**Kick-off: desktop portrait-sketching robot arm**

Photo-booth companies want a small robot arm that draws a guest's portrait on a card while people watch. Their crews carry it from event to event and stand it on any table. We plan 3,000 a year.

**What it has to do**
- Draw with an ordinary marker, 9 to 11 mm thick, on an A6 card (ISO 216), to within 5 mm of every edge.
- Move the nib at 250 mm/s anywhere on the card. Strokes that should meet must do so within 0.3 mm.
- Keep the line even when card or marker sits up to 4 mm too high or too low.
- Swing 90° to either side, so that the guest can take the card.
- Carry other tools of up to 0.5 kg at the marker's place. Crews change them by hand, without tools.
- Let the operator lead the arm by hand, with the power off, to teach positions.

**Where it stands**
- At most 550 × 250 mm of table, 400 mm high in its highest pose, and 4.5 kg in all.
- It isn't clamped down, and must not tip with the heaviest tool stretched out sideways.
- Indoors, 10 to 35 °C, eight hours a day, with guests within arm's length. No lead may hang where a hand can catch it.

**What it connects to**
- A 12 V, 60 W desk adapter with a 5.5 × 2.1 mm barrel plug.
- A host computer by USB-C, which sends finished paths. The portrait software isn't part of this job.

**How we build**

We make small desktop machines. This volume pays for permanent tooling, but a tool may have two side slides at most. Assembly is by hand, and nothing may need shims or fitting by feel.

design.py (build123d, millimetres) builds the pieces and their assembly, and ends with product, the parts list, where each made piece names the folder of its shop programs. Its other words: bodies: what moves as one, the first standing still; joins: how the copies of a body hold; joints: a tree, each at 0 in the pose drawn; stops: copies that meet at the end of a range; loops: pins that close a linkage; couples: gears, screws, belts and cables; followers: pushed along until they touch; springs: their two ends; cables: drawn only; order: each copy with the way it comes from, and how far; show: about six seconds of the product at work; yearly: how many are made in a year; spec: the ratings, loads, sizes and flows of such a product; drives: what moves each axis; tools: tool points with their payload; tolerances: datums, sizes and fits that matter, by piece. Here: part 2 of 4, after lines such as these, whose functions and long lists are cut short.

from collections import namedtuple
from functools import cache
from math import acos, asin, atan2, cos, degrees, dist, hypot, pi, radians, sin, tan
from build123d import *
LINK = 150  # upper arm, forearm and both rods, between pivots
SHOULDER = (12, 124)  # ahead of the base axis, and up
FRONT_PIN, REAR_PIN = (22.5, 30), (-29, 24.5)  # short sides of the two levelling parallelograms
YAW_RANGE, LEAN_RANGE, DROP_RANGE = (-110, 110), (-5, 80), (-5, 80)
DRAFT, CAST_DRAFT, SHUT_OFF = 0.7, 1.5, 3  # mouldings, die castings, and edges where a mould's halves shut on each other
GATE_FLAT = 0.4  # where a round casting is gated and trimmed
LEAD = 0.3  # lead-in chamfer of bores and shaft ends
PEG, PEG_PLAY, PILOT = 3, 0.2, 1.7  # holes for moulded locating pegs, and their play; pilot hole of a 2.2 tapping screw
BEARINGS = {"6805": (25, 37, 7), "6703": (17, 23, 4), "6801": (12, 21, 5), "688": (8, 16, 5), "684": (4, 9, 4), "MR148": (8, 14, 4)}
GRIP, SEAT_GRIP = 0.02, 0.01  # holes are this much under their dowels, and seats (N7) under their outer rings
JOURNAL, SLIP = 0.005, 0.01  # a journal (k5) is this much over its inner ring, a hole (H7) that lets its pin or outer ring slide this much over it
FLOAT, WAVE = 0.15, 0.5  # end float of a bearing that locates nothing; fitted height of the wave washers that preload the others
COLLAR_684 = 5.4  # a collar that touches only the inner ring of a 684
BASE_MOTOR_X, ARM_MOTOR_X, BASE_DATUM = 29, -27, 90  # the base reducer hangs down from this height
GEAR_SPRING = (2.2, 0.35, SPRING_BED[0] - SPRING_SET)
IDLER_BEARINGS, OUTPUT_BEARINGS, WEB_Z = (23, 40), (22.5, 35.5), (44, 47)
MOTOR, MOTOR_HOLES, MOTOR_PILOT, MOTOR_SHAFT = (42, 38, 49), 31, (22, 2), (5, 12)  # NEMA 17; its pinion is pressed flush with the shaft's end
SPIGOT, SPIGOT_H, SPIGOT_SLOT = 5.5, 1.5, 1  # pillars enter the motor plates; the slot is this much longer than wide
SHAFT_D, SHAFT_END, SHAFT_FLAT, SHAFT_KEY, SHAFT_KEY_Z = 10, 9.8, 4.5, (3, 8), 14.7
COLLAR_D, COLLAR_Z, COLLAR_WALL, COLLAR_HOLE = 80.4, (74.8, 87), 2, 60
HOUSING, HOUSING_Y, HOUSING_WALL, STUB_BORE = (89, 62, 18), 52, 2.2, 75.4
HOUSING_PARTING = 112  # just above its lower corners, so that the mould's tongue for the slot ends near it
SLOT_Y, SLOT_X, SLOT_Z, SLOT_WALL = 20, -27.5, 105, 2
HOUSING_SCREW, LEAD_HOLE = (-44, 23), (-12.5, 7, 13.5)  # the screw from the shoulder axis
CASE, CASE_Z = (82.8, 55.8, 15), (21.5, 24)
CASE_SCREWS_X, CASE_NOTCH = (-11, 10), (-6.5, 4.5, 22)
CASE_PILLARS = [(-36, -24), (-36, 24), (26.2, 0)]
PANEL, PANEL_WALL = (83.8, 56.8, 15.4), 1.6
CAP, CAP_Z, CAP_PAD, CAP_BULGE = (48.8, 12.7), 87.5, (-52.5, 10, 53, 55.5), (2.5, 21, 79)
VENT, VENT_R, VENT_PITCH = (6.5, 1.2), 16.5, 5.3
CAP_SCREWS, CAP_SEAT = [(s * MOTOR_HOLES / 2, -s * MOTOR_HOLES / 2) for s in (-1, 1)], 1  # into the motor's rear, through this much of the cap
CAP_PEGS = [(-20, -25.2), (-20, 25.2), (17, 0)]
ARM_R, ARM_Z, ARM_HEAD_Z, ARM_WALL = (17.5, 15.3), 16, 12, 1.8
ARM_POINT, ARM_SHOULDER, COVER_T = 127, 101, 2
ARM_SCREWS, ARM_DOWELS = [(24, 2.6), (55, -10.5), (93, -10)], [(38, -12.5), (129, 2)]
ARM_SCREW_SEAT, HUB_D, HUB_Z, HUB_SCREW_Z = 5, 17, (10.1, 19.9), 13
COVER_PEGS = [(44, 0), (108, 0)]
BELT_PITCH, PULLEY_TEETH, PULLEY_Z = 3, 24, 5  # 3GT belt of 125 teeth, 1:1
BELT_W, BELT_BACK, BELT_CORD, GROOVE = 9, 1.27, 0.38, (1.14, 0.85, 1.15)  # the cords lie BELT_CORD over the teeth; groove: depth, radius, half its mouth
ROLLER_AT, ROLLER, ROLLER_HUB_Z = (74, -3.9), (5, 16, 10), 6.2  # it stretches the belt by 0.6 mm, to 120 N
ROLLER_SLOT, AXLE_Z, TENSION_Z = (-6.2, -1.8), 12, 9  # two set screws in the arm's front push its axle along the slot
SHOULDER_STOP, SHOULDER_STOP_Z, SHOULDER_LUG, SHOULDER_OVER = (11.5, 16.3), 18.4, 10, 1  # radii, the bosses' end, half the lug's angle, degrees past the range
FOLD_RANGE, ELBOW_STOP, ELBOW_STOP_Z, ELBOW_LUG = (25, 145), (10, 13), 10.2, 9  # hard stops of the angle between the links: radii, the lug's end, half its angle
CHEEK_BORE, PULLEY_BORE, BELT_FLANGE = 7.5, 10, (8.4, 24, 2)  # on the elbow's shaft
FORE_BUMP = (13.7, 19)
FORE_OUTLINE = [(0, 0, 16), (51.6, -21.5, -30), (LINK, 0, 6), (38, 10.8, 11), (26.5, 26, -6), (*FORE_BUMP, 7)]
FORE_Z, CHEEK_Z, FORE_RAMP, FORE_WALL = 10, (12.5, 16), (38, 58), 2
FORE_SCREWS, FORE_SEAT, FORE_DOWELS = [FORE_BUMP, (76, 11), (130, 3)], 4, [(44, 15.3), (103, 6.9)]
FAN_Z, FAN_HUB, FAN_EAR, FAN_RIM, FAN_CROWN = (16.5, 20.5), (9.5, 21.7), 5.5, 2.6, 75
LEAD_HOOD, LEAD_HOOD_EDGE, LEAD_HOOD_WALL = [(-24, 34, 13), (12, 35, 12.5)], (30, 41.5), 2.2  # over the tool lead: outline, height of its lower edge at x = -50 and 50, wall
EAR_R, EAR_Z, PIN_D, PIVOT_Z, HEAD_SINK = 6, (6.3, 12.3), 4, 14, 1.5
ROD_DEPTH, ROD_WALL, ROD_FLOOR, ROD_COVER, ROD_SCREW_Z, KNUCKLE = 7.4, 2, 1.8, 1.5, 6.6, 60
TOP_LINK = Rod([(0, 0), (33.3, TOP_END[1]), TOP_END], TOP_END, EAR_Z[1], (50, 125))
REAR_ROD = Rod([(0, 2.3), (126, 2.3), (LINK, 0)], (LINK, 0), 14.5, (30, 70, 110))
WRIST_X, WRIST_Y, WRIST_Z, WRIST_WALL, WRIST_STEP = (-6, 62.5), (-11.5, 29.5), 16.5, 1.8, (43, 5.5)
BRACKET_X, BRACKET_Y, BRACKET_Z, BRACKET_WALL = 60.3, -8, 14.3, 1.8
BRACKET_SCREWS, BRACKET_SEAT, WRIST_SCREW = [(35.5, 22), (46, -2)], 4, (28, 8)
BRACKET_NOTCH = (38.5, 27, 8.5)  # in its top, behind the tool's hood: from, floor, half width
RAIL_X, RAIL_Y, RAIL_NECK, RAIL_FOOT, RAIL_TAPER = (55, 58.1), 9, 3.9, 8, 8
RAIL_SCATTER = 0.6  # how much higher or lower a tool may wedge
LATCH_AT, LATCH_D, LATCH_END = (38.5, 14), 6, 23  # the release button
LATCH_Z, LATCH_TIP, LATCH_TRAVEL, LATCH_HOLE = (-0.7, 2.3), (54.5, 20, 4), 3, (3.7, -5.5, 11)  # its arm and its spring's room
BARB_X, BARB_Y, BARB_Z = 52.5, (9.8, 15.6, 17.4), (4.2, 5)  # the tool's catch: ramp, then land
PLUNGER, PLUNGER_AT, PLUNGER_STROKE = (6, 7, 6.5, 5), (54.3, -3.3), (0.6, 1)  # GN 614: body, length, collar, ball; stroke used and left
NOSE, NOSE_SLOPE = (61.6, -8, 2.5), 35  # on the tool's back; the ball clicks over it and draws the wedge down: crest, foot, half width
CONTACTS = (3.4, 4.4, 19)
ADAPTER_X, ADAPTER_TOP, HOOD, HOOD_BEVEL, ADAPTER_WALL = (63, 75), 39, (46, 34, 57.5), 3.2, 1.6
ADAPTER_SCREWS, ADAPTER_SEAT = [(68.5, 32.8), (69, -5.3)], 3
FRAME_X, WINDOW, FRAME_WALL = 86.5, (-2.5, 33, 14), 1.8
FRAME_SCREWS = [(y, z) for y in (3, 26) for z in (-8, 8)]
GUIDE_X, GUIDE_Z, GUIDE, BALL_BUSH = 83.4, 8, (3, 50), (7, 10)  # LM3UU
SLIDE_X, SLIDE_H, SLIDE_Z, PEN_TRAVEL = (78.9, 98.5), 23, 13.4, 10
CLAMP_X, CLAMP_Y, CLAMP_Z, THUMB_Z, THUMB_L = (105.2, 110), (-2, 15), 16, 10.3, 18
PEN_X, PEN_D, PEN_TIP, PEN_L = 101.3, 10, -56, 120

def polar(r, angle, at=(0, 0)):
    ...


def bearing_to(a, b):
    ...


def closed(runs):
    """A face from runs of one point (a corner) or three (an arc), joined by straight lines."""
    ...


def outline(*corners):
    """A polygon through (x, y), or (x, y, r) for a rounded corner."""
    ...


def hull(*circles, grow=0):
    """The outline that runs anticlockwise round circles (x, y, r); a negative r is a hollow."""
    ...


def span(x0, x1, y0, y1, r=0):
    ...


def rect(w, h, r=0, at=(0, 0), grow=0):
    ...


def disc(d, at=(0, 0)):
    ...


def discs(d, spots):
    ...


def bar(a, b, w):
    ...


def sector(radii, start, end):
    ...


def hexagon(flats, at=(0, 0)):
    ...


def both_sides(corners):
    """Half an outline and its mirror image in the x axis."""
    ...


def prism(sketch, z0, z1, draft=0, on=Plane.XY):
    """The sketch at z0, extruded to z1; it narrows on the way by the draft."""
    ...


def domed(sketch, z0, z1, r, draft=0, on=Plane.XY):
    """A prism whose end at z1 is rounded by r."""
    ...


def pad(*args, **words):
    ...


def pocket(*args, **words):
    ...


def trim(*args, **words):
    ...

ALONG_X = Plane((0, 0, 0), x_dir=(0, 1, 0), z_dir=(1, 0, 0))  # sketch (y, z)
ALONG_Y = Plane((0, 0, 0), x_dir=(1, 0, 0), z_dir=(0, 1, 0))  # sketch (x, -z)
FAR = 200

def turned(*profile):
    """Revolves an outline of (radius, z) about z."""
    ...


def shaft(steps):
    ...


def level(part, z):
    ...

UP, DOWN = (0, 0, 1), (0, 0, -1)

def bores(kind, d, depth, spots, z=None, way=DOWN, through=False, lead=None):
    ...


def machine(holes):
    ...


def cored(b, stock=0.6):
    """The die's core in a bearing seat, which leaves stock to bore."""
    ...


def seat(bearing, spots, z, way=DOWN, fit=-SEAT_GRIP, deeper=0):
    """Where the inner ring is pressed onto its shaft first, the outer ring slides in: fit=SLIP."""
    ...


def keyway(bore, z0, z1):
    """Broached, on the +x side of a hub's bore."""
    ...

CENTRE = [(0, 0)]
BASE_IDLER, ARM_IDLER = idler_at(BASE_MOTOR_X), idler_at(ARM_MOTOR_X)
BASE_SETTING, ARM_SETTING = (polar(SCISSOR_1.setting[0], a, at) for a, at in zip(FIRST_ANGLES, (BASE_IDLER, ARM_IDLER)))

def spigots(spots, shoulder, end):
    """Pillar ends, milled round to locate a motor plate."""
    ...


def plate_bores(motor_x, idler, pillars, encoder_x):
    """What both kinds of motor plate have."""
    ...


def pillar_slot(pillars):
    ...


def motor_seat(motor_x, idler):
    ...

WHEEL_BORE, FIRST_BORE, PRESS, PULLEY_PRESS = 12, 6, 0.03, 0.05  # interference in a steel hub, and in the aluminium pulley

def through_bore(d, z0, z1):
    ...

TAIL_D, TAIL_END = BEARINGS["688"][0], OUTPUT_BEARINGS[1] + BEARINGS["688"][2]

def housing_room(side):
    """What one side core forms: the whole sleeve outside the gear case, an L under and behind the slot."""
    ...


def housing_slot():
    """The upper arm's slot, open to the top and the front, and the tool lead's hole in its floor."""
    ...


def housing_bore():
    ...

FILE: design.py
def make_turret_housing():
    x, z, r, middle = HOUSING[0] / 2, HOUSING[1] / 2, HOUSING[2], SHOULDER[1]
    top, bottom = ((x - abs(end - HOUSING_PARTING) * tan(radians(0.55)), end, r) for end in (middle + z, middle - z))
    front = [bottom, (x, HOUSING_PARTING), top]
    with BuildPart() as p:
        pad(outline(*front, *[(-c[0], *c[1:]) for c in front[::-1]]), -HOUSING_Y, HOUSING_Y, on=Plane.XZ)
        pad(disc(COLLAR_D + 0.1), SLOT_Z - 2, COLLAR_Z[1] + 0.2, DRAFT)
        fillet(p.edges(Select.NEW), HOUSING_WALL / 2)
        add([housing_room(-1), housing_room(1), housing_bore(), *housing_slot()], mode=Mode.SUBTRACT)
        for side in (-1, 1):  # notches to pry the caps off
            pocket([rect(6, 6, at=(-6, middle + z)), rect(6, 6, at=(-x, middle))], side * HOUSING_Y, side * (HOUSING_Y - 1.2), on=Plane.XZ)
    return p.part


CASE_SCREWS = [(x, s * REAR_PIN[1]) for x in CASE_SCREWS_X for s in (-1, 1)]
LUG_SWEEP = [270 - lean + s * (SHOULDER_OVER + SHOULDER_LUG) for lean, s in zip(LEAN_RANGE, (1, -1))]  # how far the lug on the arm's hub may swing
CASE_BORES = [
    *seat("6801", CENTRE, OUTPUT_BEARINGS[0] + 5, fit=SLIP),
    *seat("684", [ARM_IDLER], IDLER_BEARINGS[0] + 4, fit=SLIP),
    *bores("drill", 2.5, 2.5, [ARM_SETTING], CASE_Z[1], through=True),
    *bores("seat", 6.5, 0.4, [ARM_IDLER], IDLER_BEARINGS[0], lead=0),
    *bores("tap", 3, 7.5, CASE_PILLARS, WEB_Z[0] + SPIGOT_H),
    *bores("drill", 3.4, 2.5, CASE_SCREWS, CASE_Z[1], through=True),
    *bores("drill", 2.4, 2.5, [(HOUSING_SCREW[0], s * HOUSING_SCREW[1]) for s in (-1, 1)], CASE_Z[1], through=True),
    *bores("ream", PIN_D + SLIP, 2.5, [(REAR_PIN[0], s * REAR_PIN[1]) for s in (-1, 1)], CASE_Z[1], through=True, lead=0.2),
]


def gear_case_casting():
    """The same on both sides of the turret, turned over."""
    with BuildPart() as p:
        pad(rect(*CASE, at=(-SHOULDER[0], 0)), *CASE_Z, 2)
        pocket([span(*CASE_NOTCH[:2], s * CASE_NOTCH[2], s * CASE[1], 2) for s in (-1, 1)], *CASE_Z)
        pad(disc(26), CASE_Z[1], OUTPUT_BEARINGS[0] + 5, 2)
        pad(disc(12.6, ARM_IDLER), CASE_Z[1], IDLER_BEARINGS[0] + 4, 2)
        pad(discs(7.2, CASE_PILLARS), CASE_Z[0], WEB_Z[0] + SPIGOT_H, 1)
        pad([bar(a, b, 2.2) for a, b in (((11, 0), CASE_PILLARS[2]), ((-36, -24), (-36, 24)), ((-11, 0), (-36, 0)))], CASE_Z[1], CASE_Z[1] + 2.5, 3)
        pad([sector(SHOULDER_STOP, *sorted((a, a + s * 20))) for a, s in zip(LUG_SWEEP, (1, -1))], CASE_Z[0], SHOULDER_STOP_Z, 2)
        cored(CASE_BORES[0])
        pocket(disc(17.5), CASE_Z[0], CASE_Z[0] + 2)
    return p.part


def make_gear_case():
    with BuildPart() as p:
        add(gear_case_casting())
        spigots(CASE_PILLARS, WEB_Z[0], WEB_Z[0] + SPIGOT_H)
        machine(CASE_BORES)
    return p.part


MOTOR_PLATE_BORES = [*seat("688", CENTRE, OUTPUT_BEARINGS[1], UP, SLIP, WAVE), *plate_bores(ARM_MOTOR_X, ARM_IDLER, CASE_PILLARS, 0), *bores("drill", PEG, 3, CAP_PEGS, WEB_Z[0], UP, True)]


def motor_plate_casting():
    """Its outline leaves the case's screws free, so that the reducer goes onto the turret complete."""
    with BuildPart() as p:
        pad(outline(*both_sides([(29.8, 5, 2.5), (12, 6, 3), (5, 15, 3), (-7, 15, 1.5), (-7, 20.5, 2), (-15, 20.5, 2), (-15, 28.1, 2), (-40.7, 28.1, 2.5), (-40.7, 20, 1.5), (-48, 20, 4)])), *WEB_Z[::-1], 2)
        pad(disc(20), WEB_Z[0], OUTPUT_BEARINGS[1], 2)
        motor_seat(ARM_MOTOR_X, ARM_IDLER)
        cored(MOTOR_PLATE_BORES[0])
        pocket(disc(12.7), WEB_Z[1], TAIL_END, 1)
    return p.part


def make_motor_plate():
    with BuildPart() as p:
        add(motor_plate_casting())
        pillar_slot(CASE_PILLARS)
        machine(MOTOR_PLATE_BORES)
    return p.part


def cap_body(inset):
    """Raised field, motor cap and the bulge over the motor's plug; inset by the wall, the room inside."""
    rear, front, wide, high = CAP_PAD
    start = HOUSING_Y - PANEL_WALL
    with BuildPart() as p:
        pad(rect(front - rear, wide, 14, ((rear + front) / 2, 0), 0.8 - inset * 1.1), start, high - inset, 22)
        fillet(level(p, high - inset), 4.5 - inset)
        pad(rect(CAP[0], CAP[0], CAP[1], (ARM_MOTOR_X, 0), -inset), start, CAP_Z - inset, 1.7)
        if not inset:
            fillet(p.edges(Select.NEW).filter_by(lambda e: e.center().Z > HOUSING_Y), PANEL_WALL / 2)
        fillet(level(p, CAP_Z - inset), 3 - inset)
        add(domed(rect(14, CAP_BULGE[1], 3, (CAP_BULGE[0] - 7, 0), 1 - inset), start, CAP_BULGE[2] - inset, 2.2 - inset, 2))
        if not inset:
            fillet(p.edges(Select.NEW).filter_by(lambda e: e.center().Z > HOUSING_Y), PANEL_WALL / 2)
    return p.part


def vents():
    straight = [((ARM_MOTOR_X + x, y), a) for a in range(0, 360, 90) for k in range(-2, 3) for x, y in [polar(k * VENT_PITCH, a + 90, polar(VENT_R, a))]]
    diagonal = [(polar(VENT_R + 4, a, (ARM_MOTOR_X, 0)), a) for a in (45, 225)]
    half = (VENT[0] - VENT[1]) / 2
    return [bar(polar(-half, a, at), polar(half, a, at), VENT[1]) for at, a in straight + diagonal]


MOTOR_BACK = WEB_Z[1] + MOTOR[1]
CAP_HOLES = [(ARM_MOTOR_X + x, y) for x, y in CAP_SCREWS]


def make_motor_cap():
    """Three pegs locate it on the motor plate, two screws hold it to the motor."""
    start, post = HOUSING_Y - PANEL_WALL, WEB_Z[1] + 0.6
    with BuildPart() as p:
        pad(rect(*PANEL, at=(-SHOULDER[0], 0)), start, HOUSING_Y, 1)
        add(cap_body(0))
        fillet(p.edges(Select.NEW).filter_by(lambda e: e.center().Z > start + 1), PANEL_WALL / 2)
        add(cap_body(PANEL_WALL) - prism(discs(4.3, CAP_PEGS), CAP_PAD[3], start, DRAFT), mode=Mode.SUBTRACT)
        pad(discs(4, CAP_PEGS), start, post, DRAFT)
        pad(discs(PEG - PEG_PLAY, CAP_PEGS), post, post - 3)
        pad(discs(6.2, CAP_HOLES), CAP_Z - PANEL_WALL, MOTOR_BACK)
        pocket(discs(4.3, CAP_HOLES), CAP_Z, MOTOR_BACK + CAP_SEAT)
        pocket(discs(2.3, CAP_HOLES), MOTOR_BACK + CAP_SEAT, MOTOR_BACK)
        pocket(vents(), CAP_Z, CAP_Z - 2.5)
    return p.part


# ---- Upper arm; x runs along each link, z across the arm, to the right
def arm_plan(grow=0):
    return hull((0, 0, ARM_R[0]), (LINK, 0, ARM_R[1]), grow=grow)


def arm_tip(back, nose):
    """All that lies beyond the point of the side cover."""
    return outline(*both_sides([(ARM_POINT - back, 0, nose), (ARM_SHOULDER - back - 13, 24), (LINK + 30, 24)]))


def stop_window():
    """In the head's side, under the forearm's cheek, whose lug runs in it."""
    sweep = (FOLD_RANGE[1] - FOLD_RANGE[0]) / 2 + ELBOW_LUG
    return sector((ELBOW_STOP[0] - 0.4, ELBOW_STOP[1] + 0.5), -sweep, sweep).moved(Pos(LINK, 0))


ELBOW_BEARING_Z = ARM_HEAD_Z - BEARINGS["MR148"][2]
PULLEY_BEARING_Z, PULLEY_BOSS_Z = PULLEY_Z + 0.5, PULLEY_Z + 0.7
ARM_FRONT = -ARM_R[0] - 0.3


def dowel_hole(right):
    """Dowels are fast in the right half and slip into the left."""
    return 3 - GRIP if right else 3.02


def arm_front(x):
    return ARM_FRONT + (ARM_R[0] - ARM_R[1]) * x / LINK


def front_boss(x, y, r):
    """A boss round this point, which runs into the arm's front wall."""
    wall = arm_front(x) + 1.2
    return outline((x - r, wall), (x + r, wall), (x + r, y + r, r - 0.3), (x - r, y + r, r - 0.3))


def arm_bores(right):
    """The right half is keyed to the shoulder's shaft. Both halves carry the belt's pulleys, so its pull stays within the arm."""
    pulley_seat = seat("6703", CENTRE, PULLEY_BOSS_Z, UP, SLIP, PULLEY_BEARING_Z - PULLEY_BOSS_Z + FLOAT)
    both = [*pulley_seat, *seat("MR148", [(LINK, 0)], ARM_HEAD_Z), *bores("drill", PEG, 2, COVER_PEGS, ARM_Z, through=True), *bores("ream", dowel_hole(right), 4.5, ARM_DOWELS, 0, UP, lead=0.2),
            *bores("tap", 3, 9, [(ROLLER_AT[0], arm_front(ROLLER_AT[0]), TENSION_Z)], way=(0, 1, 0), through=True)]
    hub_screw = [(0, ARM_FRONT, HUB_SCREW_Z)]
    if right:
        hub = [*bores("drill", SHAFT_D - 0.5, HUB_Z[1] - HUB_Z[0], CENTRE, HUB_Z[1], through=True, lead=0.25 + LEAD), *bores("seat", SHAFT_D, HUB_Z[1] - HUB_Z[0], CENTRE, HUB_Z[0], UP, True, lead=0)]
        return [*both, *hub, *bores("tap", 3, 7.5, ARM_SCREWS, 0, UP), *bores("tap", 4, -ARM_FRONT - 4, hub_screw, way=(0, 1, 0), through=True)]
    return [*both, *bores("drill", 3.4, ARM_SCREW_SEAT, ARM_SCREWS, ARM_SCREW_SEAT, through=True), *bores("drill", 4.4, -ARM_FRONT - 9, hub_screw, way=(0, 1, 0), through=True)]


def arm_casting(right):
    floor, head_floor, boss, (x, _) = ARM_Z - 2, ARM_HEAD_Z - 2, 3.6 if right else 5, ROLLER_AT
    with BuildPart() as p:
        pad(arm_plan(), 0, ARM_Z, 1)
        trim(span(GATE_FLAT - ARM_R[0], FAR, -FAR, FAR), 0, ARM_Z, 1)
        pocket(arm_tip(0, 4), ARM_Z, ARM_HEAD_Z, 12)
        add(prism(arm_plan(-ARM_WALL), 0, floor, 1) - prism(arm_tip(3, 3), floor, head_floor, 12), mode=Mode.SUBTRACT)
        pad(disc(18.4, (LINK, 0)), head_floor, ELBOW_BEARING_Z - 0.8, 2)
        pocket(stop_window(), ARM_HEAD_Z, head_floor)
        pad([disc(2 * boss, ARM_SCREWS[0]), *[front_boss(*at, boss) for at in ARM_SCREWS[1:]]], floor, 0, 1)
        pad(disc(6.4, ARM_DOWELS[0]), floor, 0, 1)
        pad(disc(6.4, ARM_DOWELS[1]), head_floor, 0, 1)
        pad(front_boss(x, ROLLER_SLOT[1], 4.6), floor, ROLLER_HUB_Z, 1)
        pocket(bar(*[(x, y) for y in ROLLER_SLOT], ROLLER[0] + 0.3), ROLLER_HUB_Z, AXLE_Z + 0.3, 1)
        pad(disc(27), floor, PULLEY_BOSS_Z, 1)
        pad(span(-3.6, 3.6, 1 - ARM_R[0], 0), floor, HUB_SCREW_Z - 3.6, 1)
        cored(arm_bores(right)[0])
        if right:
            pad([disc(HUB_D), sector((HUB_D / 2 - 1, SHOULDER_STOP[1]), 180 - SHOULDER_LUG, 180 + SHOULDER_LUG)], ARM_Z, HUB_Z[1], 2)
            pocket(disc(20.5), PULLEY_BOSS_Z, HUB_Z[0], 1)
            pocket(disc(SHAFT_D - 0.8), HUB_Z[1], HUB_Z[0], 1)
        else:
            pocket(disc(20.5), PULLEY_BOSS_Z, ARM_Z, 1)
            pocket(discs(6.6, ARM_SCREWS), ARM_Z, ARM_SCREW_SEAT, CAST_DRAFT)
        cored(seat("MR148", [(LINK, 0)], ARM_HEAD_Z)[0])
        pocket(disc(11.5, (LINK, 0)), ELBOW_BEARING_Z + 0.5, ELBOW_BEARING_Z - 0.8)
    return p.part


def handed(casting, holes, right):
    """A machined half; the left one is the mirror image."""
    with BuildPart() as p:
        add(casting)
        machine(holes)
        if not right:
            mirror(about=Plane.XY, mode=Mode.REPLACE)
    return p.part


def make_upper_arm_right():
    with BuildPart() as p:
        add(arm_casting(True))
        machine(arm_bores(True))
        keyway(SHAFT_D, *HUB_Z)
    return p.part


def make_upper_arm_left():
    return handed(arm_casting(False), arm_bores(False), False)


def make_side_cover():
    """Located by two pegs and taped on; its lower end is forked, so it draws out of the turret past the shaft."""
    with BuildPart() as p:
        pad(hull((0, 0, ARM_R[0] - 0.5), (ARM_SHOULDER - 3.5, -9.6, 6), (ARM_POINT - 7.5, 0, 4), (ARM_SHOULDER - 3.5, 9.6, 6)), ARM_Z, ARM_Z + COVER_T, 2)
        fillet(level(p, ARM_Z + COVER_T), 1)
        pocket(bar((0, 0), (-FAR, 0), HUB_D + 1), ARM_Z, ARM_Z + COVER_T)
        pad(discs(PEG - PEG_PLAY, COVER_PEGS), ARM_Z, ARM_Z - 1.8)
    return p.part


PULLEY_R = BELT_PITCH * PULLEY_TEETH / 2 / pi - BELT_CORD
PULLEY_JOURNAL, PULLEY_END = BEARINGS["6703"][0], PULLEY_BEARING_Z + BEARINGS["6703"][2]
DRIVE_PULLEY_STEPS = [(PULLEY_JOURNAL + JOURNAL, -PULLEY_END, -PULLEY_BEARING_Z), (18.6, -PULLEY_BEARING_Z, -PULLEY_Z), (2 * PULLEY_R, -PULLEY_Z, PULLEY_Z), (18.6, PULLEY_Z, PULLEY_BEARING_Z),
                      (PULLEY_JOURNAL + JOURNAL, PULLEY_BEARING_Z, PULLEY_END), (PULLEY_JOURNAL - 1, PULLEY_END, HUB_Z[1] - 0.5)]
DRIVE_PULLEY_Z = (DRIVE_PULLEY_STEPS[0][1], DRIVE_PULLEY_STEPS[-1][2])
DRIVE_PULLEY_BORES = bores("tap", 4, 4, [(0, -DRIVE_PULLEY_STEPS[-1][0] / 2, HUB_SCREW_Z)], way=(0, 1, 0), through=True)


def pulley_section():
    """Pulley stock, 3GT."""
    depth, r, mouth = GROOVE
    edge, runs = degrees(asin(mouth / PULLEY_R)), []
    for a in (360 * k / PULLEY_TEETH for k in range(PULLEY_TEETH)):
        centre, following = polar(PULLEY_R - depth + r, a), a + 360 / PULLEY_TEETH
        runs += [[polar(r, a + 180 + s * 68, centre) for s in (1, 0, -1)], [polar(PULLEY_R, angle) for angle in (a + edge, (a + following) / 2, following - edge)]]
    return closed(runs)


def make_drive_pulley():
    """It runs in both halves of the upper arm, where it waits on the axis for the elbow drive's shaft."""
    with BuildPart() as p:
        pad(pulley_section(), -PULLEY_Z, PULLEY_Z)
        shaft([*DRIVE_PULLEY_STEPS[:2], (DRIVE_PULLEY_STEPS[1][0], -PULLEY_Z, PULLEY_Z), *DRIVE_PULLEY_STEPS[3:]])
        through_bore(SHAFT_D, *DRIVE_PULLEY_Z)
        keyway(SHAFT_D, *DRIVE_PULLEY_Z)
        machine(DRIVE_PULLEY_BORES)
    return p.part


def make_elbow_pulley():
    with BuildPart() as p:
        pad(pulley_section(), -PULLEY_Z, PULLEY_Z)
        through_bore(PULLEY_BORE, -PULLEY_Z, PULLEY_Z)
    return p.part


# ---- Forearm and elbow
ELBOW_D, ELBOW_END = BEARINGS["MR148"][0] - SLIP, FAN_Z[1] - 0.1  # the end screws clamp the fan's inner rings
ELBOW_SHAFT_STEPS = [(4, -ELBOW_END, -FAN_Z[0]), (COLLAR_684, -FAN_Z[0], -CHEEK_Z[1]), (CHEEK_BORE - SLIP, -CHEEK_Z[1], 0.1 - CHEEK_Z[0]), (ELBOW_D, 0.1 - CHEEK_Z[0], -PULLEY_Z), (PULLEY_BORE + PULLEY_PRESS, -PULLEY_Z, PULLEY_Z),
                     (ELBOW_D, PULLEY_Z, ARM_HEAD_Z), (CHEEK_BORE + 0.05, ARM_HEAD_Z, CHEEK_Z[1]), (COLLAR_684, CHEEK_Z[1], FAN_Z[0]), (4, FAN_Z[0], ELBOW_END)]
ELBOW_BORES = [b for s in (-1, 1) for b in bores("tap", 2.5, 5.5, CENTRE, s * ELBOW_END, (0, 0, -s))]
ELBOW_COLLAR = 9.8  # on the left cheek; it touches only the bearing's inner ring


def make_elbow_shaft():
    """The pulley is pressed on its middle, and its knurl drives the forearm's left cheek; the right cheek slips on."""
    with BuildPart() as p:
        shaft(ELBOW_SHAFT_STEPS)
        machine(ELBOW_BORES)
    return p.part


def fork(grow=0):
    """The room that the upper arm's head sweeps between the cheeks."""
    r = ARM_R[1] + 1.7
    return hull((0, 0, r), (*polar(40, 160), r), (0, -60, r), (*polar(70, -24), r), grow=grow)


def forearm_width(inset=0):
    """Seen from above: wide cheeks that ease into the slim bar."""
    wide, slim = CHEEK_Z[1] - inset, FORE_Z - inset
    return outline((-30, 1), (-30, -wide), (FORE_RAMP[0] - inset / 4, -wide, 20), (FORE_RAMP[1] - inset / 4, -slim, 30), (LINK + 10, -slim), (LINK + 10, 1))


def forearm_bores(right):
    cheek = CHEEK_Z[1] - (CHEEK_Z[0] if right else ARM_HEAD_Z)
    return [*bores("ream", CHEEK_BORE, cheek, CENTRE, CHEEK_Z[1], through=True), *seat("684", [(LINK, 0)], FORE_Z), *bores("drill", 6.5, FORE_Z, [(LINK, 0)], FORE_Z, through=True),
            *bores("drill", 2.7, FORE_SEAT, FORE_SCREWS, FORE_SEAT, through=True), *bores("ream", dowel_hole(right), 4.5, FORE_DOWELS, 0, UP, lead=0.2)]


def forearm_casting(right):
    """Screw heads lie in the left half, their nuts in the right."""
    with BuildPart() as room:
        pad(hull(*FORE_OUTLINE, grow=-FORE_WALL), 0, CHEEK_Z[1], 1)
        trim(forearm_width(FORE_WALL), -FAR, FAR, on=ALONG_Y)
        pocket(fork(FORE_WALL), CHEEK_Z[1], 0, 1)
        pocket([disc(15, FORE_BUMP), *discs(10.5, FORE_SCREWS[1:]), disc(13, (LINK, 0)), *discs(9.8, FORE_DOWELS[1:]), bar(FORE_DOWELS[0], (FORE_DOWELS[0][0] + 1.5, FORE_DOWELS[0][1] + 5), 6.5)], CHEEK_Z[1], 0, 1)
    with BuildPart() as p:
        pad(hull(*FORE_OUTLINE), 0, CHEEK_Z[1] + 1, 1)
        trim(forearm_width(), -FAR, FAR, on=ALONG_Y)
        pocket(fork(), 0, CHEEK_Z[0], SHUT_OFF)
        trim(span(GATE_FLAT - FORE_OUTLINE[0][2], FAR, -FAR, FAR), 0, CHEEK_Z[1] + 1, 1)
        add(room.part.solids().filter_by(lambda s: s.volume > 100), mode=Mode.SUBTRACT)
        pocket([hexagon(5.6, at) if right else disc(5.6, at) for at in FORE_SCREWS], CHEEK_Z[1], FORE_SEAT, 1)
        pocket(disc(5.9, (LINK, 0)), FORE_Z, 0, CAST_DRAFT)
        lug = 180 - sum(FOLD_RANGE) / 2
        pad(sector(ELBOW_STOP, lug - ELBOW_LUG, lug + ELBOW_LUG), CHEEK_Z[0], ELBOW_STOP_Z, 1)
        if not right:
            pad(disc(ELBOW_COLLAR), CHEEK_Z[0], ARM_HEAD_Z)
    return p.part


def make_forearm_right():
    return handed(forearm_casting(True), forearm_bores(True), True)


def make_forearm_left():
    return handed(forearm_casting(False), forearm_bores(False), False)


FAN_PINS = [FRONT_PIN, REAR_PIN]
FAN_BORES = [*seat("684", CENTRE, FAN_Z[0], UP), *bores("seat", PIN_D, PIVOT_Z - EAR_Z[1], FAN_PINS, EAR_Z[1], UP, lead=0.2), *bores("drill", 2.7, FAN_Z[1] - PIVOT_Z, FAN_PINS, PIVOT_Z, UP, True)]


def fan_crown():
    """Centre of the arc that tops the fan and touches both ears."""
    middle = [(a + b) / 2 for a, b in zip(*FAN_PINS)]
    return polar(((FAN_CROWN - FAN_EAR) ** 2 - (dist(*FAN_PINS) / 2) ** 2) ** 0.5, bearing_to(REAR_PIN, FRONT_PIN) - 90, middle)


def fan_plan(grow=0):
    crown, ear = fan_crown(), FAN_EAR + grow
    a, b = (bearing_to(crown, pin) for pin in FAN_PINS)
    tilt = degrees(asin((FAN_EAR - 3) / hypot(*FRONT_PIN)))
    front, rear = bearing_to((0, 0), FRONT_PIN) - 90 - tilt, bearing_to((0, 0), REAR_PIN) + 90 + tilt
    arc = lambda centre, r, start, end: [polar(r, angle, centre) for angle in (start, (start + end) / 2, end)]
    return closed([arc(FRONT_PIN, ear, front, a), arc(crown, FAN_CROWN + grow, a, b), arc(REAR_PIN, ear, b, rear), arc((0, 0), 3 + grow, rear, front + 360)])


def lead_hood():
    """Half the hood that both fan plates form over the tool lead; its lower edge clears both rods in every pose."""
    inner, (rear, front) = FAN_Z[0], LEAD_HOOD_EDGE
    with BuildPart() as p:
        pad(hull(*LEAD_HOOD), inner, 0.1, 1)
        pocket(hull(*LEAD_HOOD, grow=-LEAD_HOOD_WALL), 0, inner, 1)
        trim(outline((-50, rear), (50, front), (50, 60), (-50, 60)), inner, 0, 1)
    return p.part


def fan_casting():
    inner, outer = FAN_Z
    with BuildPart() as p:
        pad(fan_plan(), inner, outer, 2)
        pad(disc(2 * FAN_HUB[0]), inner, FAN_HUB[1], 2)
        pocket(fan_plan(-FAN_RIM) - discs(2 * FAN_EAR + 1, FAN_PINS) - disc(2 * FAN_HUB[0] + 0.6), outer, outer - 1.2)
        pad((fan_plan() - disc(2 * FAN_CROWN - 4.4, fan_crown())) & span(REAR_PIN[0], FRONT_PIN[0], 0, FAR), inner, inner - 3)
        pad(discs(2 * FAN_EAR - 1, FAN_PINS), inner, EAR_Z[1] + 0.6, 2)
        pad(discs(COLLAR_684 + 0.2, FAN_PINS), EAR_Z[1] + 0.6, EAR_Z[1])
        pocket(discs(5.2, FAN_PINS), outer, outer - HEAD_SINK)
        pocket(disc(6.2), FAN_HUB[1], FAN_HUB[1] - 1.5)
        pad(hull(*LEAD_HOOD), inner, inner + LEAD_HOOD_WALL, 2)
        add(lead_hood())
    return p.part


def make_fan_plate_right():
    return handed(fan_casting(), FAN_BORES, True)


def make_fan_plate_left():
    return handed(fan_casting(), FAN_BORES, False)


PIVOT_STEPS = [(PIN_D - 0.01, -PIVOT_Z, PIVOT_Z)]
PIVOT_BORES = [b for s in (-1, 1) for b in bores("tap", 2.5, 6.5, CENTRE, s * PIVOT_Z, (0, 0, -s))]


def make_pivot_pin():
    with BuildPart() as p:
        shaft(PIVOT_STEPS)
        machine(PIVOT_BORES)
    return p.part


# ---- Levelling rods: channels for the tool lead, closed by white covers
def rod_line(rod, offset, past=0):
    """The centre line, moved toward the cover by offset and lengthened at both ends."""
    start, kink, end = rod.path
    a, b = bearing_to(start, kink), bearing_to(kink, end)
    mitre = polar(offset / cos(radians((a - b) / 2)), (a + b) / 2 + 90, kink)
    return [polar(-past, a, polar(offset, a + 90, start)), (*mitre, 9 + offset), polar(past, b, polar(offset, b + 90, end))]


def rod_band(rod, low, high, past=0):
    return outline(*rod_line(rod, low, past), *rod_line(rod, high, past)[::-1])


def rod_plan(rod, inset=0):
    """Seen from the cover: the rod narrows to its ears at the far end."""
    half, ear, x = rod.half - inset, EAR_Z[1] - inset, rod.end[0]
    return outline(*both_sides([(-20, half), *([(x - 24, half, 8), (x - 8, ear, 8)] if half > ear else []), (x + 20, ear)]))


def rod_side(rod):
    return rod_band(rod, -ROD_DEPTH / 2, ROD_DEPTH / 2) + discs(2 * EAR_R, [(0, 0), rod.end]) - span(-FAR, GATE_FLAT / 3 - EAR_R, -FAR, FAR)


def rod_screws(rod):
    return [(x, s * ROD_SCREW_Z) for x in rod.screws for s in (-1, 1)]


def rod_bearing_z(rod, at):
    """The shoulder that a bearing is pressed against."""
    return (rod.half if at == (0, 0) else EAR_Z[1]) - FLOAT - BEARINGS["684"][2]


def rod_bores(rod):
    under, holes = rod.path[1][1] - ROD_DEPTH / 2, []
    for at in ((0, 0), rod.end):
        floor = rod_bearing_z(rod, at)
        face = floor + BEARINGS["684"][2] + FLOAT - (at[1] + EAR_R + 1) * tan(radians(1))
        for s in (-1, 1):
            holes += [*bores("seat", BEARINGS["684"][1] - SEAT_GRIP, face - floor, [at], s * face, (0, 0, -s)), *bores("drill", 7.2, face - EAR_Z[0] + 0.3, [at], s * face, (0, 0, -s), True)]
    return [*holes, *bores("drill", 2.4, ROD_FLOOR, [(x, under, z) for x, z in rod_screws(rod)], way=(0, 1, 0), through=True)]

def rod_casting(rod):
    low, high, x = -EAR_R - 1, rod.path[1][1] + EAR_R + 1, rod.end[0]
    with BuildPart() as channel:
        pad(rod_band(rod, ROD_FLOOR - ROD_DEPTH / 2, 2 * ROD_DEPTH, 12), -rod.half, rod.half)
        trim(span(-20, x + 20, -EAR_Z[0], EAR_Z[0]) + (rod_plan(rod, ROD_WALL + 0.4) & span(EAR_R + 3, x - EAR_R - 3, -FAR, FAR)), high, low, 1, ALONG_Y)
    with BuildPart() as p:
        pad(rod_side(rod), -rod.half, rod.half)
        trim(rod_plan(rod), low, high, 1, ALONG_Y)
        add(channel.part, mode=Mode.SUBTRACT)
        pocket([span(at - EAR_R - 1.5, at + EAR_R + 1.5, -EAR_Z[0] - 0.3, EAR_Z[0] + 0.3) for at in (0, x)], high + 1, low, 1, ALONG_Y)
    return p.part


def make_top_link():
    return handed(rod_casting(TOP_LINK), rod_bores(TOP_LINK), True)


def make_rear_rod():
    return handed(rod_casting(REAR_ROD), rod_bores(REAR_ROD), True)


def cover_side(rod):
    """The cover runs on between the ears, half way over each pin; at the wrist it curls round the pin."""
    band = rod_band(rod, ROD_DEPTH / 2, ROD_DEPTH / 2 + ROD_COVER, 3)
    if rod is REAR_ROD:
        return band
    curl = sector((ROD_DEPTH / 2, ROD_DEPTH / 2 + ROD_COVER), 90 - KNUCKLE, 90).moved(Pos(*rod.end))
    return band - span(rod.end[0], 2 * FAR, -FAR, FAR) + curl


def rod_cover(rod):
    middle, x, tongue = rod.path[1][1], rod.end[0], EAR_Z[0] - 0.5
    low, high, floor = -EAR_R, middle + EAR_R + 1, middle - ROD_DEPTH / 2 + ROD_FLOOR
    with BuildPart() as p:
        pad(cover_side(rod), -rod.half, rod.half)
        trim(span(-20, x + 20, -tongue, tongue) + (rod_plan(rod) & span(EAR_R - 0.5, x - EAR_R + 0.5, -FAR, FAR, 0)), low, high, DRAFT, ALONG_Y)
        pad(discs(4.6, rod_screws(rod)), middle + ROD_DEPTH / 2, floor, DRAFT, ALONG_Y)
        pocket(discs(PILOT + 0.1, rod_screws(rod)), floor, middle + ROD_DEPTH / 2, DRAFT, ALONG_Y)
    return p.part


def make_top_link_cover():
    return rod_cover(TOP_LINK)


def make_rear_rod_cover():
    return rod_cover(REAR_ROD)


ROD_SPACER_STEPS, ROD_SPACER_BORE = [(COLLAR_684 + 0.4, REAR_ROD.half, CASE_Z[0])], PIN_D + 0.1


ROD_PIN_END = CASE_Z[1] + 1
ROD_PIN_STEPS = [(PIN_D - 0.01, -ROD_PIN_END, REAR_ROD.half), *ROD_SPACER_STEPS, (PIN_D - 0.01, CASE_Z[0], ROD_PIN_END)]


def make_rod_pin():
    """It slides through the rear rod's lower bearings into both gear cases; its collar is shut in between the rod and the right case."""
    with BuildPart() as p:
        shaft(ROD_PIN_STEPS)
    return p.part


def make_rod_spacer():
    with BuildPart() as p:
        pad(disc(ROD_SPACER_STEPS[0][0]) - disc(ROD_SPACER_BORE), *ROD_SPACER_STEPS[0][1:])
    return p.part


# ---- Wrist
def step_x(y):
    """The wrist shell's step, which is measured beside the latch."""
    return WRIST_STEP[0] + (y - LATCH_AT[1]) * tan(radians(SHUT_OFF))


def wrist_edge(grow=0):
    """Side view of all that lies above the wrist shell's edge; its step leans"""
    y, top = WRIST_STEP[1] + grow, WRIST_Y[1] + grow
    return outline((-FAR, y), (step_x(y) - grow, y, 7 - grow), (step_x(top) - grow, top, 2.5 + grow), (FAR, top), (FAR, FAR), (-FAR, FAR))


def bracket_plan():
    return outline((-3.8, BRACKET_Y, 1), (BRACKET_X, BRACKET_Y, 1), (BRACKET_X, WRIST_Y[1], 1), (19, WRIST_Y[1]), (4.5, WRIST_STEP[1] - 0.5), (-3.8, WRIST_STEP[1] - 0.5, 1))


def latch_plans(play=0):
    """The latch's hub, and its arm, which rises and reaches forward over the tool's barb."""
    x, y, width = LATCH_TIP
    knee = (LATCH_AT[0] + 8.5, y)
    return [disc(LATCH_D + 2 + 4 * play, LATCH_AT), bar(LATCH_AT, knee, width + 4 * play), span(knee[0], x + 4 * play, y - width / 2 - play, y + width / 2 + play)]


def wedge(section):
    """A section (x, z) at the rail's foot, drawn upward; it widens by the rail's taper."""
    rise, start = Vector(0, 1, tan(radians(RAIL_TAPER))), 5
    face = Face(Wire.make_polygon([Vector(x, RAIL_Y, z) - rise * start for x, z in section]))
    return Solid.extrude(face, rise * (ADAPTER_TOP - RAIL_Y + start))


def dovetail(plan, edge):
    """Half the rail, or half its slot: a flat back and a flank of 45 degrees, whose sharp edge is taken back."""
    back, front = RAIL_X
    lip = RAIL_FOOT - (front - back)
    return prism(plan, 0, BRACKET_Z, 0.55) & wedge([(back - 2, -20), (FAR, -20), (FAR, lip), (front, lip), (back + edge, RAIL_FOOT - edge), (back - 2, RAIL_FOOT - edge)])


def tool_slot(right):
    """The rail's slot, eased at its mouth, and behind it the way of the barb, which is open as far as the tool can stray."""
    top, barb = WRIST_Y[1] + 2, span(BARB_X - 0.8, RAIL_X[0] + 1, BARB_Y[0] - RAIL_SCATTER - 0.2, WRIST_Y[1] + 2)
    flare = wedge([(0, -20), (FAR, -20), (FAR, BARB_Z[1] + 0.4), (0, BARB_Z[1] + 0.4)])
    slot = dovetail(span(RAIL_X[0], FAR, 0, FAR), 0.4) & prism(span(0, BRACKET_X + 2, RAIL_Y - 1.5, top), 0, BRACKET_Z, SHUT_OFF)
    mouth = prism(span(RAIL_X[0] - 0.6, RAIL_X[0] + 1, WRIST_Y[1] - 1.2, top), 0, EAR_Z[1], SHUT_OFF) & wedge([(0, -20), (FAR, -20), (FAR, RAIL_FOOT - 0.4), (0, RAIL_FOOT - 0.4)])
    return [slot + mouth, prism(barb, 0, BRACKET_Z, 0.6) & flare if right else prism(barb, 0, LATCH_TRAVEL - LATCH_Z[0] + 0.2, 0.6)]


def plunger_seat():
    return prism(disc(PLUNGER[0] + 0.05, (PLUNGER_AT[1], 0)), PLUNGER_AT[0], BRACKET_X + 1, on=ALONG_X)


def bracket_cuts(right):
    """Open to the joint face: room for the forearm and the top link, the notch in the top; and inside, the contacts and the latch."""
    head = [sum(RAIL_X) / 2 + s * (CONTACTS[0] / 2 + 0.1) for s in (-1, 1)]
    windows = [(span(-9, 7.5, BRACKET_Y - 2, 12), FORE_Z + 0.6), (outline((5, 24), (17, 24), (21, 21.5, 3), (30, 21.5, 1), (30, 40), (5, 40)), EAR_Z[1] + 0.5),
               (outline((BRACKET_NOTCH[0], BRACKET_NOTCH[1], 1), (BARB_X, BRACKET_NOTCH[1]), (BARB_X, 40), (BRACKET_NOTCH[0], 40)), BRACKET_NOTCH[2])]
    rooms = [(span(*head, RAIL_Y - 1.2 - CONTACTS[1], RAIL_Y - 0.9), CONTACTS[2] / 2 + 0.1), (span(48, head[0] + 1, RAIL_Y - 5, RAIL_Y - 1.6), 5)]
    rooms += [(plan, LATCH_Z[1] if right else LATCH_TRAVEL - LATCH_Z[0]) for plan in latch_plans(0.15)]
    return [prism(plan, 0, depth, draft) for cuts, draft in ((windows, SHUT_OFF), (rooms, 0.6)) for plan, depth in cuts]


def bracket_bores(right):
    both = [*bores("seat", PIN_D, PIVOT_Z - EAR_Z[1], [FRONT_PIN], EAR_Z[1], UP, lead=0.2), *bores("drill", 2.7, WRIST_Z - PIVOT_Z, [FRONT_PIN], PIVOT_Z, UP, True),
            *bores("ream", PIN_D + SLIP if right else PIN_D - GRIP, BRACKET_Z - FORE_Z, CENTRE, FORE_Z + WAVE * right, UP, True, lead=0.2), *bores("tap", 2.5, 5, [(WRIST_SCREW[0], BRACKET_Y + 0.1, WRIST_SCREW[1])], way=(0, 1, 0))]
    if right:
        return [*both, *bores("drill", 2.7, BRACKET_SEAT, BRACKET_SCREWS, 0, UP, True), *bores("drill", LATCH_D + 0.2, WRIST_Z - LATCH_Z[1], [LATCH_AT], LATCH_Z[1], UP, True)]
    return [*both, *bores("tap", 2.5, 7, BRACKET_SCREWS, 0, UP), *bores("seat", LATCH_HOLE[0], LATCH_Z[0] - LATCH_TRAVEL - LATCH_HOLE[1], [LATCH_AT], LATCH_TRAVEL - LATCH_Z[0], UP, lead=0)]


def bracket_room(boss):
    """It ends at the boss of the lower screw."""
    w = BRACKET_WALL
    return outline((9.3, BRACKET_Y + w, 1), (WRIST_SCREW[0] - 3, BRACKET_Y + w), (WRIST_SCREW[0] - 3, 0.5, 1), (WRIST_SCREW[0] + 3, 0.5, 1), (WRIST_SCREW[0] + 3, BRACKET_Y + w), (boss, BRACKET_Y + w),
                   (boss, 2.5, 3), (52.6, 2.5), (52.6, 15.5, 1), (49, 15.5, 1), (49, BRACKET_NOTCH[1] - w), (40, BRACKET_NOTCH[1] - w), (40, 17.5, 3), (31, 17.5, 2), (31, 24), (18, 24), (9.3, 9.4))


def bracket_casting(right):
    floor, x, boss = BRACKET_Z - 2, BRACKET_SCREWS[1][0], 4.5 if right else 3
    with BuildPart() as p:
        pad(bracket_plan(), 0, BRACKET_Z, 1)
        add(prism(bracket_plan(), 0, WRIST_Z - 0.3, 1) & prism(wrist_edge(0.3), 0, FAR) & prism(span(-FAR, step_x(WRIST_Y[1]), 0, FAR), 0, FAR))
        pad(disc(2 * FAN_EAR, FRONT_PIN), EAR_Z[1] + 0.5, WRIST_Z + 0.2, 1)
        pocket(bracket_room(x - boss), 0, floor, 1)
        pocket(span(x + boss, BRACKET_X - BRACKET_WALL, BRACKET_Y + BRACKET_WALL, 0.7, 1), BRACKET_Z, PLUNGER[0] / 2 + BRACKET_WALL, 1)
        add(plunger_seat(), mode=Mode.SUBTRACT)
        pad(disc(LATCH_D + 4, LATCH_AT) if right else bar(LATCH_AT, (LATCH_AT[0] - 1.5, LATCH_AT[1] + 4), LATCH_D + 0.4), floor, LATCH_Z[1], 1)
        for cut in bracket_cuts(right):
            add(cut, mode=Mode.SUBTRACT)
        add(tool_slot(right), mode=Mode.SUBTRACT)
        pad(disc(COLLAR_684 + 0.2, FRONT_PIN), EAR_Z[1] + 0.5, EAR_Z[1])
        pad(disc(COLLAR_684 + 0.2), FORE_Z + 0.6, FORE_Z + WAVE * right)
        pocket(disc(5.2, FRONT_PIN), WRIST_Z + 0.2, WRIST_Z + 0.2 - HEAD_SINK)
        if right:
            pocket(discs(5.4, BRACKET_SCREWS), WRIST_Z, BRACKET_SEAT, 1)
            pocket(disc(LATCH_D - 0.4, LATCH_AT), WRIST_Z, LATCH_Z[1], 1)
    return p.part


def make_wrist_bracket_right():
    return handed(bracket_casting(True), bracket_bores(True), True)


def make_wrist_bracket_left():
    return handed(bracket_casting(False), bracket_bores(False), False)


def wrist_notches():
    """Open to the top: for the forearm, and for the tool slide and the plunger."""
    top, low = WRIST_Y[1] + 1, NOSE[1] - RAIL_SCATTER
    notches = [(WRIST_X[0], FORE_Z + 0.5, -7), (WRIST_X[1], RAIL_NECK + 1.2, low)]  # wall, half the width at the floor, floor
    return [prism(rect(8, 2 * half, at=(x, 0), grow=(top - floor) * tan(radians(SHUT_OFF))), top, floor, SHUT_OFF, ALONG_Y) for x, half, floor in notches]


WRIST_SCREWS = [(WRIST_SCREW[0], s * WRIST_SCREW[1]) for s in (-1, 1)]
WRIST_SEAT = BRACKET_Y - 1.7


def wrist_plan(grow=0):
    return rect(WRIST_X[1] - WRIST_X[0] + 0.6, 2 * WRIST_Z + 0.4, 3.4, (sum(WRIST_X) / 2, 0), grow)


def make_wrist_shell():
    bottom, top = WRIST_Y
    with BuildPart() as p:
        pad(wrist_plan(), top + 1, bottom, 0.55, ALONG_Y)
        pocket(wrist_plan(-WRIST_WALL), top + 1, bottom + WRIST_WALL, 0.55, ALONG_Y)
        pocket(wrist_edge(), -FAR, FAR)
        add(wrist_notches(), mode=Mode.SUBTRACT)
        pad(discs(8.6, WRIST_SCREWS), bottom + WRIST_WALL, BRACKET_Y, on=ALONG_Y)
        pocket(discs(5.4, WRIST_SCREWS), bottom, WRIST_SEAT, on=ALONG_Y)
        pocket(discs(2.8, WRIST_SCREWS), WRIST_SEAT, BRACKET_Y, on=ALONG_Y)
    return p.part


def make_latch():
    """Pressed in, its arm leaves the tool's barb; the barb's ramp does the same as a tool goes in."""
    with BuildPart() as p:
        pad(latch_plans(), *LATCH_Z)
        pad(disc(LATCH_D, LATCH_AT), LATCH_Z[1], LATCH_END, 0.55)
        fillet(level(p, LATCH_END), 0.6)
        pocket(disc(LATCH_HOLE[0], LATCH_AT), LATCH_Z[0], LATCH_HOLE[2], 0.55)
        pocket(disc(2.3, LATCH_AT), LATCH_HOLE[2], LATCH_END - 1.8, 0.55)
    return p.part


def spring(outer, wire, length):
    with BuildPart() as p:
        pad(disc(outer) - disc(outer - 2 * wire), 0, length)
    return p.part


LATCH_SPRING = (3.2, 0.4, LATCH_HOLE[2] - LATCH_HOLE[1])
PEN_SPRING = (4.4, 0.2, WINDOW[1] - WINDOW[0] - SLIDE_H)  # six working turns, 17 long when free: 0.03 N/mm


def make_latch_spring():
    return spring(*LATCH_SPRING)


def make_gear_spring():
    return spring(*GEAR_SPRING)


def make_pen_spring():
    return spring(*PEN_SPRING)


# ---- Pen module
HOOD_Y = WRIST_Y[1] + RAIL_SCATTER
BALL_X = PLUNGER_AT[0] + PLUNGER[1] + PLUNGER_STROKE[1] - PLUNGER[3] / 2


def adapter_plan():
    (rear, front), hood = ADAPTER_X, HOOD_Y
    return outline((rear, WRIST_Y[0], 0.8), (front, WRIST_Y[0], 0.5), (front, ADAPTER_TOP, 0.5), (HOOD[2], ADAPTER_TOP, 3), (HOOD[0], HOOD[1], 2), (HOOD[0], hood, 0.8), (rear, hood))


def adapter_room():
    w, (rear, front) = ADAPTER_WALL, ADAPTER_X
    blocks = [c for y in sorted({y for y, _ in FRAME_SCREWS}) for c in ((front - w, y - 2.1), (front - 6, y - 2.1, 1), (front - 6, y + 2.1, 1), (front - w, y + 2.1))]
    return outline((rear + w, WRIST_Y[0] + w), (front - w, WRIST_Y[0] + w), *blocks, (front - w, ADAPTER_TOP - w), (HOOD[2] + 0.4, ADAPTER_TOP - w), (HOOD[0] + w, HOOD[1] - 1.1), (HOOD[0] + w, HOOD_Y + w), (rear + w, HOOD_Y + w))


ADAPTER_BORES = bores("drill", PILOT, 6.2, [(ADAPTER_X[1], y, z) for y, z in FRAME_SCREWS if z > 0], way=(-1, 0, 0), through=True)


def barb_ramp():
    """The core under the barb; its free sides lean."""
    ramp = prism(outline((BARB_Y[0] - 0.4, 0), (BARB_Y[1], 0), (BARB_Y[0], BARB_Z[0])), BARB_X - 1, RAIL_X[0], on=ALONG_X)
    return ramp & prism(span(BARB_X - 0.9, FAR, 0, FAR), 0, BARB_Z[1], 5)


def hood_bevel(inset=0):
    """What the facet along the hood's top takes off; with inset, off the room inside."""
    slope, start = bearing_to(HOOD[:2], (HOOD[2], ADAPTER_TOP)), WRIST_Z - HOOD_BEVEL - inset * tan(radians(22.5))
    ridge = (HOOD[2] + inset * tan(radians(slope / 2)), ADAPTER_TOP - inset)
    rear = polar(-30, slope, ridge)
    return prism(span(HOOD[0] - 1, FRAME_X, WRIST_Y[1], ADAPTER_TOP + 1), start, WRIST_Z) - prism(outline((rear[0], 0), (2 * FRAME_X, 0), (2 * FRAME_X, ridge[1]), ridge, rear), start, WRIST_Z + 1, 45)


def nose_plan():
    """Its upper flank touches the plunger's ball."""
    crest, foot, _ = NOSE
    touch = polar(PLUNGER[3] / 2, -NOSE_SLOPE, (BALL_X, PLUNGER_AT[1]))
    flank = [(x, touch[1] + (x - touch[0]) / tan(radians(NOSE_SLOPE))) for x in (ADAPTER_X[0] + 0.2, crest)]
    return outline(*flank, (crest, flank[1][1] - 0.4), (flank[0][0], foot))


def adapter_moulding(right):
    floor, top, (back, front) = WRIST_Z - ADAPTER_WALL, HOOD_Y + 1, RAIL_X
    with BuildPart() as p:
        pad(adapter_plan(), 0, WRIST_Z, 0.55)
        add(hood_bevel(), mode=Mode.SUBTRACT)
        add(prism(adapter_room(), 0, floor, 0.55) - hood_bevel(ADAPTER_WALL), mode=Mode.SUBTRACT)
        add(dovetail(outline((back, RAIL_Y + 0.8), (back + 0.8, RAIL_Y), (front, RAIL_Y), (front, top), (back, top)), 0.8))
        pad(span(back + 1, ADAPTER_X[0] + 1, RAIL_Y + 0.5, top), 0, RAIL_NECK, 0.55)
        pad(nose_plan(), 0, NOSE[2])
        if right:
            pad(discs(4.8, ADAPTER_SCREWS), floor, 0, 0.55)
            pocket(discs(PILOT + 0.1, ADAPTER_SCREWS), 0, 8, 0.55)
            pad(span(BARB_X, RAIL_X[0] + 1, BARB_Y[0], BARB_Y[2]), 0, BARB_Z[1], 0.55)
            add(barb_ramp(), mode=Mode.SUBTRACT)
        else:
            pad(discs(6.7, ADAPTER_SCREWS), floor, 0, 0.55)
            pocket(discs(4.7, ADAPTER_SCREWS), WRIST_Z, ADAPTER_SEAT, 0.55)
            pocket(discs(2.4, ADAPTER_SCREWS), ADAPTER_SEAT, 0)
    return p.part


def make_adapter_right():
    return handed(adapter_moulding(True), ADAPTER_BORES, True)


def make_adapter_left():
    return handed(adapter_moulding(False), ADAPTER_BORES, False)


# The guide rods' holes are reamed from both ends, so they show on top
FRAME_BORES = [b for y, inner, way in ((WRIST_Y[0], WINDOW[0], 1), (ADAPTER_TOP, WINDOW[1], -1))
               for b in bores("ream", GUIDE[0] + 0.04, abs(inner - y) + 0.3, [(GUIDE_X, y, s * GUIDE_Z) for s in (-1, 1)], way=(0, way, 0), through=True, lead=0)]


def frame_cores():
    """They hollow the top and bottom bars from behind."""
    bars = [(WRIST_Y[0] + FRAME_WALL, WINDOW[0] - FRAME_WALL - 0.3), (WINDOW[1] + FRAME_WALL + 0.3, ADAPTER_TOP - FRAME_WALL)]
    return [domed(span(*y, -WINDOW[2], WINDOW[2], 1), ADAPTER_X[1], FRAME_X - 1.4, 0.7, 0.55, ALONG_X) for y in bars]


def frame_window():
    """The slide's room: round at its floor, and tighter in its corners, where the slide stops."""
    plan, ends = (*WINDOW[:2], -WINDOW[2], WINDOW[2]), (FRAME_X, ADAPTER_X[1] + FRAME_WALL)
    return domed(span(*plan), *ends, FRAME_WALL / 2, 0.55, ALONG_X) & prism(span(*plan, 0.6), *ends, 0.55, ALONG_X)


def pen_frame_moulding():
    back = ADAPTER_X[1]
    with BuildPart() as p:
        pad(span(WRIST_Y[0], ADAPTER_TOP, -WRIST_Z, WRIST_Z, 1.2), back, FRAME_X, 0.55, ALONG_X)
        add(frame_window(), mode=Mode.SUBTRACT)
        pad(span(WINDOW[0] + SLIDE_H + PEN_TRAVEL, WINDOW[1] + 1, -1.2, 1.2), back + FRAME_WALL, back + FRAME_WALL + 3, on=ALONG_X)  # the slide's upper stop
        add(frame_cores(), mode=Mode.SUBTRACT)
        pocket(discs(2.4, FRAME_SCREWS), back, back + FRAME_WALL, on=ALONG_X)
    return p.part


def make_pen_frame():
    return handed(pen_frame_moulding(), FRAME_BORES, True)


VEE_X, CLAMP_VEE_X = PEN_X - PEN_D / 2 / sin(radians(45)), PEN_X + PEN_D / 2 / sin(radians(60))
SLIDE_SECTION = both_sides([(VEE_X, 0), (SLIDE_X[1], SLIDE_X[1] - VEE_X), (SLIDE_X[1], SLIDE_Z, 1), (SLIDE_X[0], SLIDE_Z, 1)])
SLIDE_VOID = both_sides([(VEE_X - 3, 3, 1.5), (SLIDE_X[0] + 3, 3, 1.5)])
THUMB_Y = sum(CLAMP_Y) / 2
SLIDE_BORES = [*bores("ream", BALL_BUSH[0] + 0.03, SLIDE_H, [(GUIDE_X, WINDOW[0] + SLIDE_H, s * GUIDE_Z) for s in (-1, 1)], way=(0, -1, 0), through=True),
               *bores("drill", BALL_BUSH[0] - 0.2, 1, [(GUIDE_X, WINDOW[0], s * GUIDE_Z) for s in (-1, 1)], way=(0, 1, 0), through=True, lead=0.4),
               *bores("tap", 3, 9.6, [(SLIDE_X[1], THUMB_Y, s * THUMB_Z) for s in (-1, 1)], way=(-1, 0, 0))]
CLAMP_SECTION = both_sides([(CLAMP_VEE_X, 0), (CLAMP_X[0], (CLAMP_VEE_X - CLAMP_X[0]) * tan(radians(60))), (CLAMP_X[0], CLAMP_Z, 1), (CLAMP_X[1], CLAMP_Z, 1), (CLAMP_X[1], 5, 2), (CLAMP_X[1] + 1.5, 2.5, 3)])
CLAMP_BORES = bores("drill", 3.4, CLAMP_X[1] - CLAMP_X[0], [(CLAMP_X[1], THUMB_Y, s * THUMB_Z) for s in (-1, 1)], way=(-1, 0, 0), through=True)


def make_pen_slide():
    """It rolls on four ball bushes, bonded in flush with its ends while they sit on a pair of gauge rods."""
    with BuildPart() as p:
        pad(outline(*SLIDE_SECTION) - outline(*SLIDE_VOID), WINDOW[0], WINDOW[0] + SLIDE_H, on=ALONG_Y)
        machine(SLIDE_BORES)
    return p.part


def make_pen_clamp():
    with BuildPart() as p:
        pad(outline(*CLAMP_SECTION), *CLAMP_Y, on=ALONG_Y)
        machine(CLAMP_BORES)
    return p.part


# ---- Bought parts
HEADS = {("ISO4762", 2): (3.8, 2), ("ISO4762", 2.5): (4.5, 2.5), ("ISO4762", 3): (5.5, 3), ("ISO4762", 4): (7, 4), ("ISO7380", 2.5): (4.7, 1.4), ("ISO7380", 3): (5.7, 1.65), ("ISO7045", 2): (4, 1.6), ("TAPPING", 2.2): (4.2, 1.8)}
KEYS = {2: 1.3, 2.2: 1.3, 2.5: 1.5, 3: 2, 4: 2.5}


@cache
def screw(standard, d, length):
    r, point = d / 2, (0.8 * d, 0.2) if standard == "TAPPING" else (0.12 * d, 0.38 * d)
    tip = [(0, -length), (point[1], -length), (r, point[0] - length)]
    with BuildPart() as p:
        if standard == "ISO4026":
            top = 0
            turned(*tip, (r, 0), (0, 0))
        elif standard == "ISO10642":
            top = 0
            turned(*tip, (r, -0.62 * d), (1.12 * d, 0), (0, 0))
        else:
            head, top = HEADS[standard, d]
            crown = [(head / 2, 0.9 * top), (0.45 * head, top)] if standard == "ISO4762" else [(head / 2, 0.2 * top), (0.4 * head, 0.7 * top), (0.22 * head, top)]
            turned(*tip, (r, 0), (head / 2, 0), *crown, (0, top))
        pocket(hexagon(KEYS[d] * (0.8 if standard == "ISO4026" else 1)), top, top - 0.4 * d)
    return p.part


@cache
def ring(bore, outer, height):
    with BuildPart() as p:
        pad(disc(outer) - disc(bore), 0, height)
    return p.part


@cache
def pin(d, length):
    with BuildPart() as p:
        turned((0, 0), (0.4 * d, 0), (d / 2, 0.1 * d), (d / 2, length - 0.1 * d), (0.4 * d, length), (0, length))
    return p.part


@cache
def puck(d, z0, z1):
    with BuildPart() as p:
        pad(disc(d), z0, z1)
    return p.part


@cache
def nut(d, flats, height):
    with BuildPart() as p:
        pad(hexagon(flats) - disc(d), 0, height)
    return p.part


@cache
def block(w, h, z0, z1, r=0.4):
    with BuildPart() as p:
        pad(rect(w, h, r), z0, z1)
    return p.part


@cache
def bearing_ring(name, outside):
    bore, outer, width = BEARINGS[name]
    play, seat, land = 0.2 * outside, (outer if outside else bore) / 2, (bore + 0.32 * (outer - bore)) / 2
    crest, low, high = land - 0.08 * (outer - bore) + play / 2, 0.35 * width + play / 2, 0.65 * width - play / 2
    with BuildPart() as p:
        turned((seat, 0), (land + play, 0), (land + play, low), (crest, low), (crest, high), (land + play, high), (land + play, width), (seat, width))
    return p.part


def inner_ring(name):
    return bearing_ring(name, False)


def outer_ring(name):
    return bearing_ring(name, True)


MOTOR_PLUG = (MOTOR[0] / 2 + 2.8, 20, 28.5)
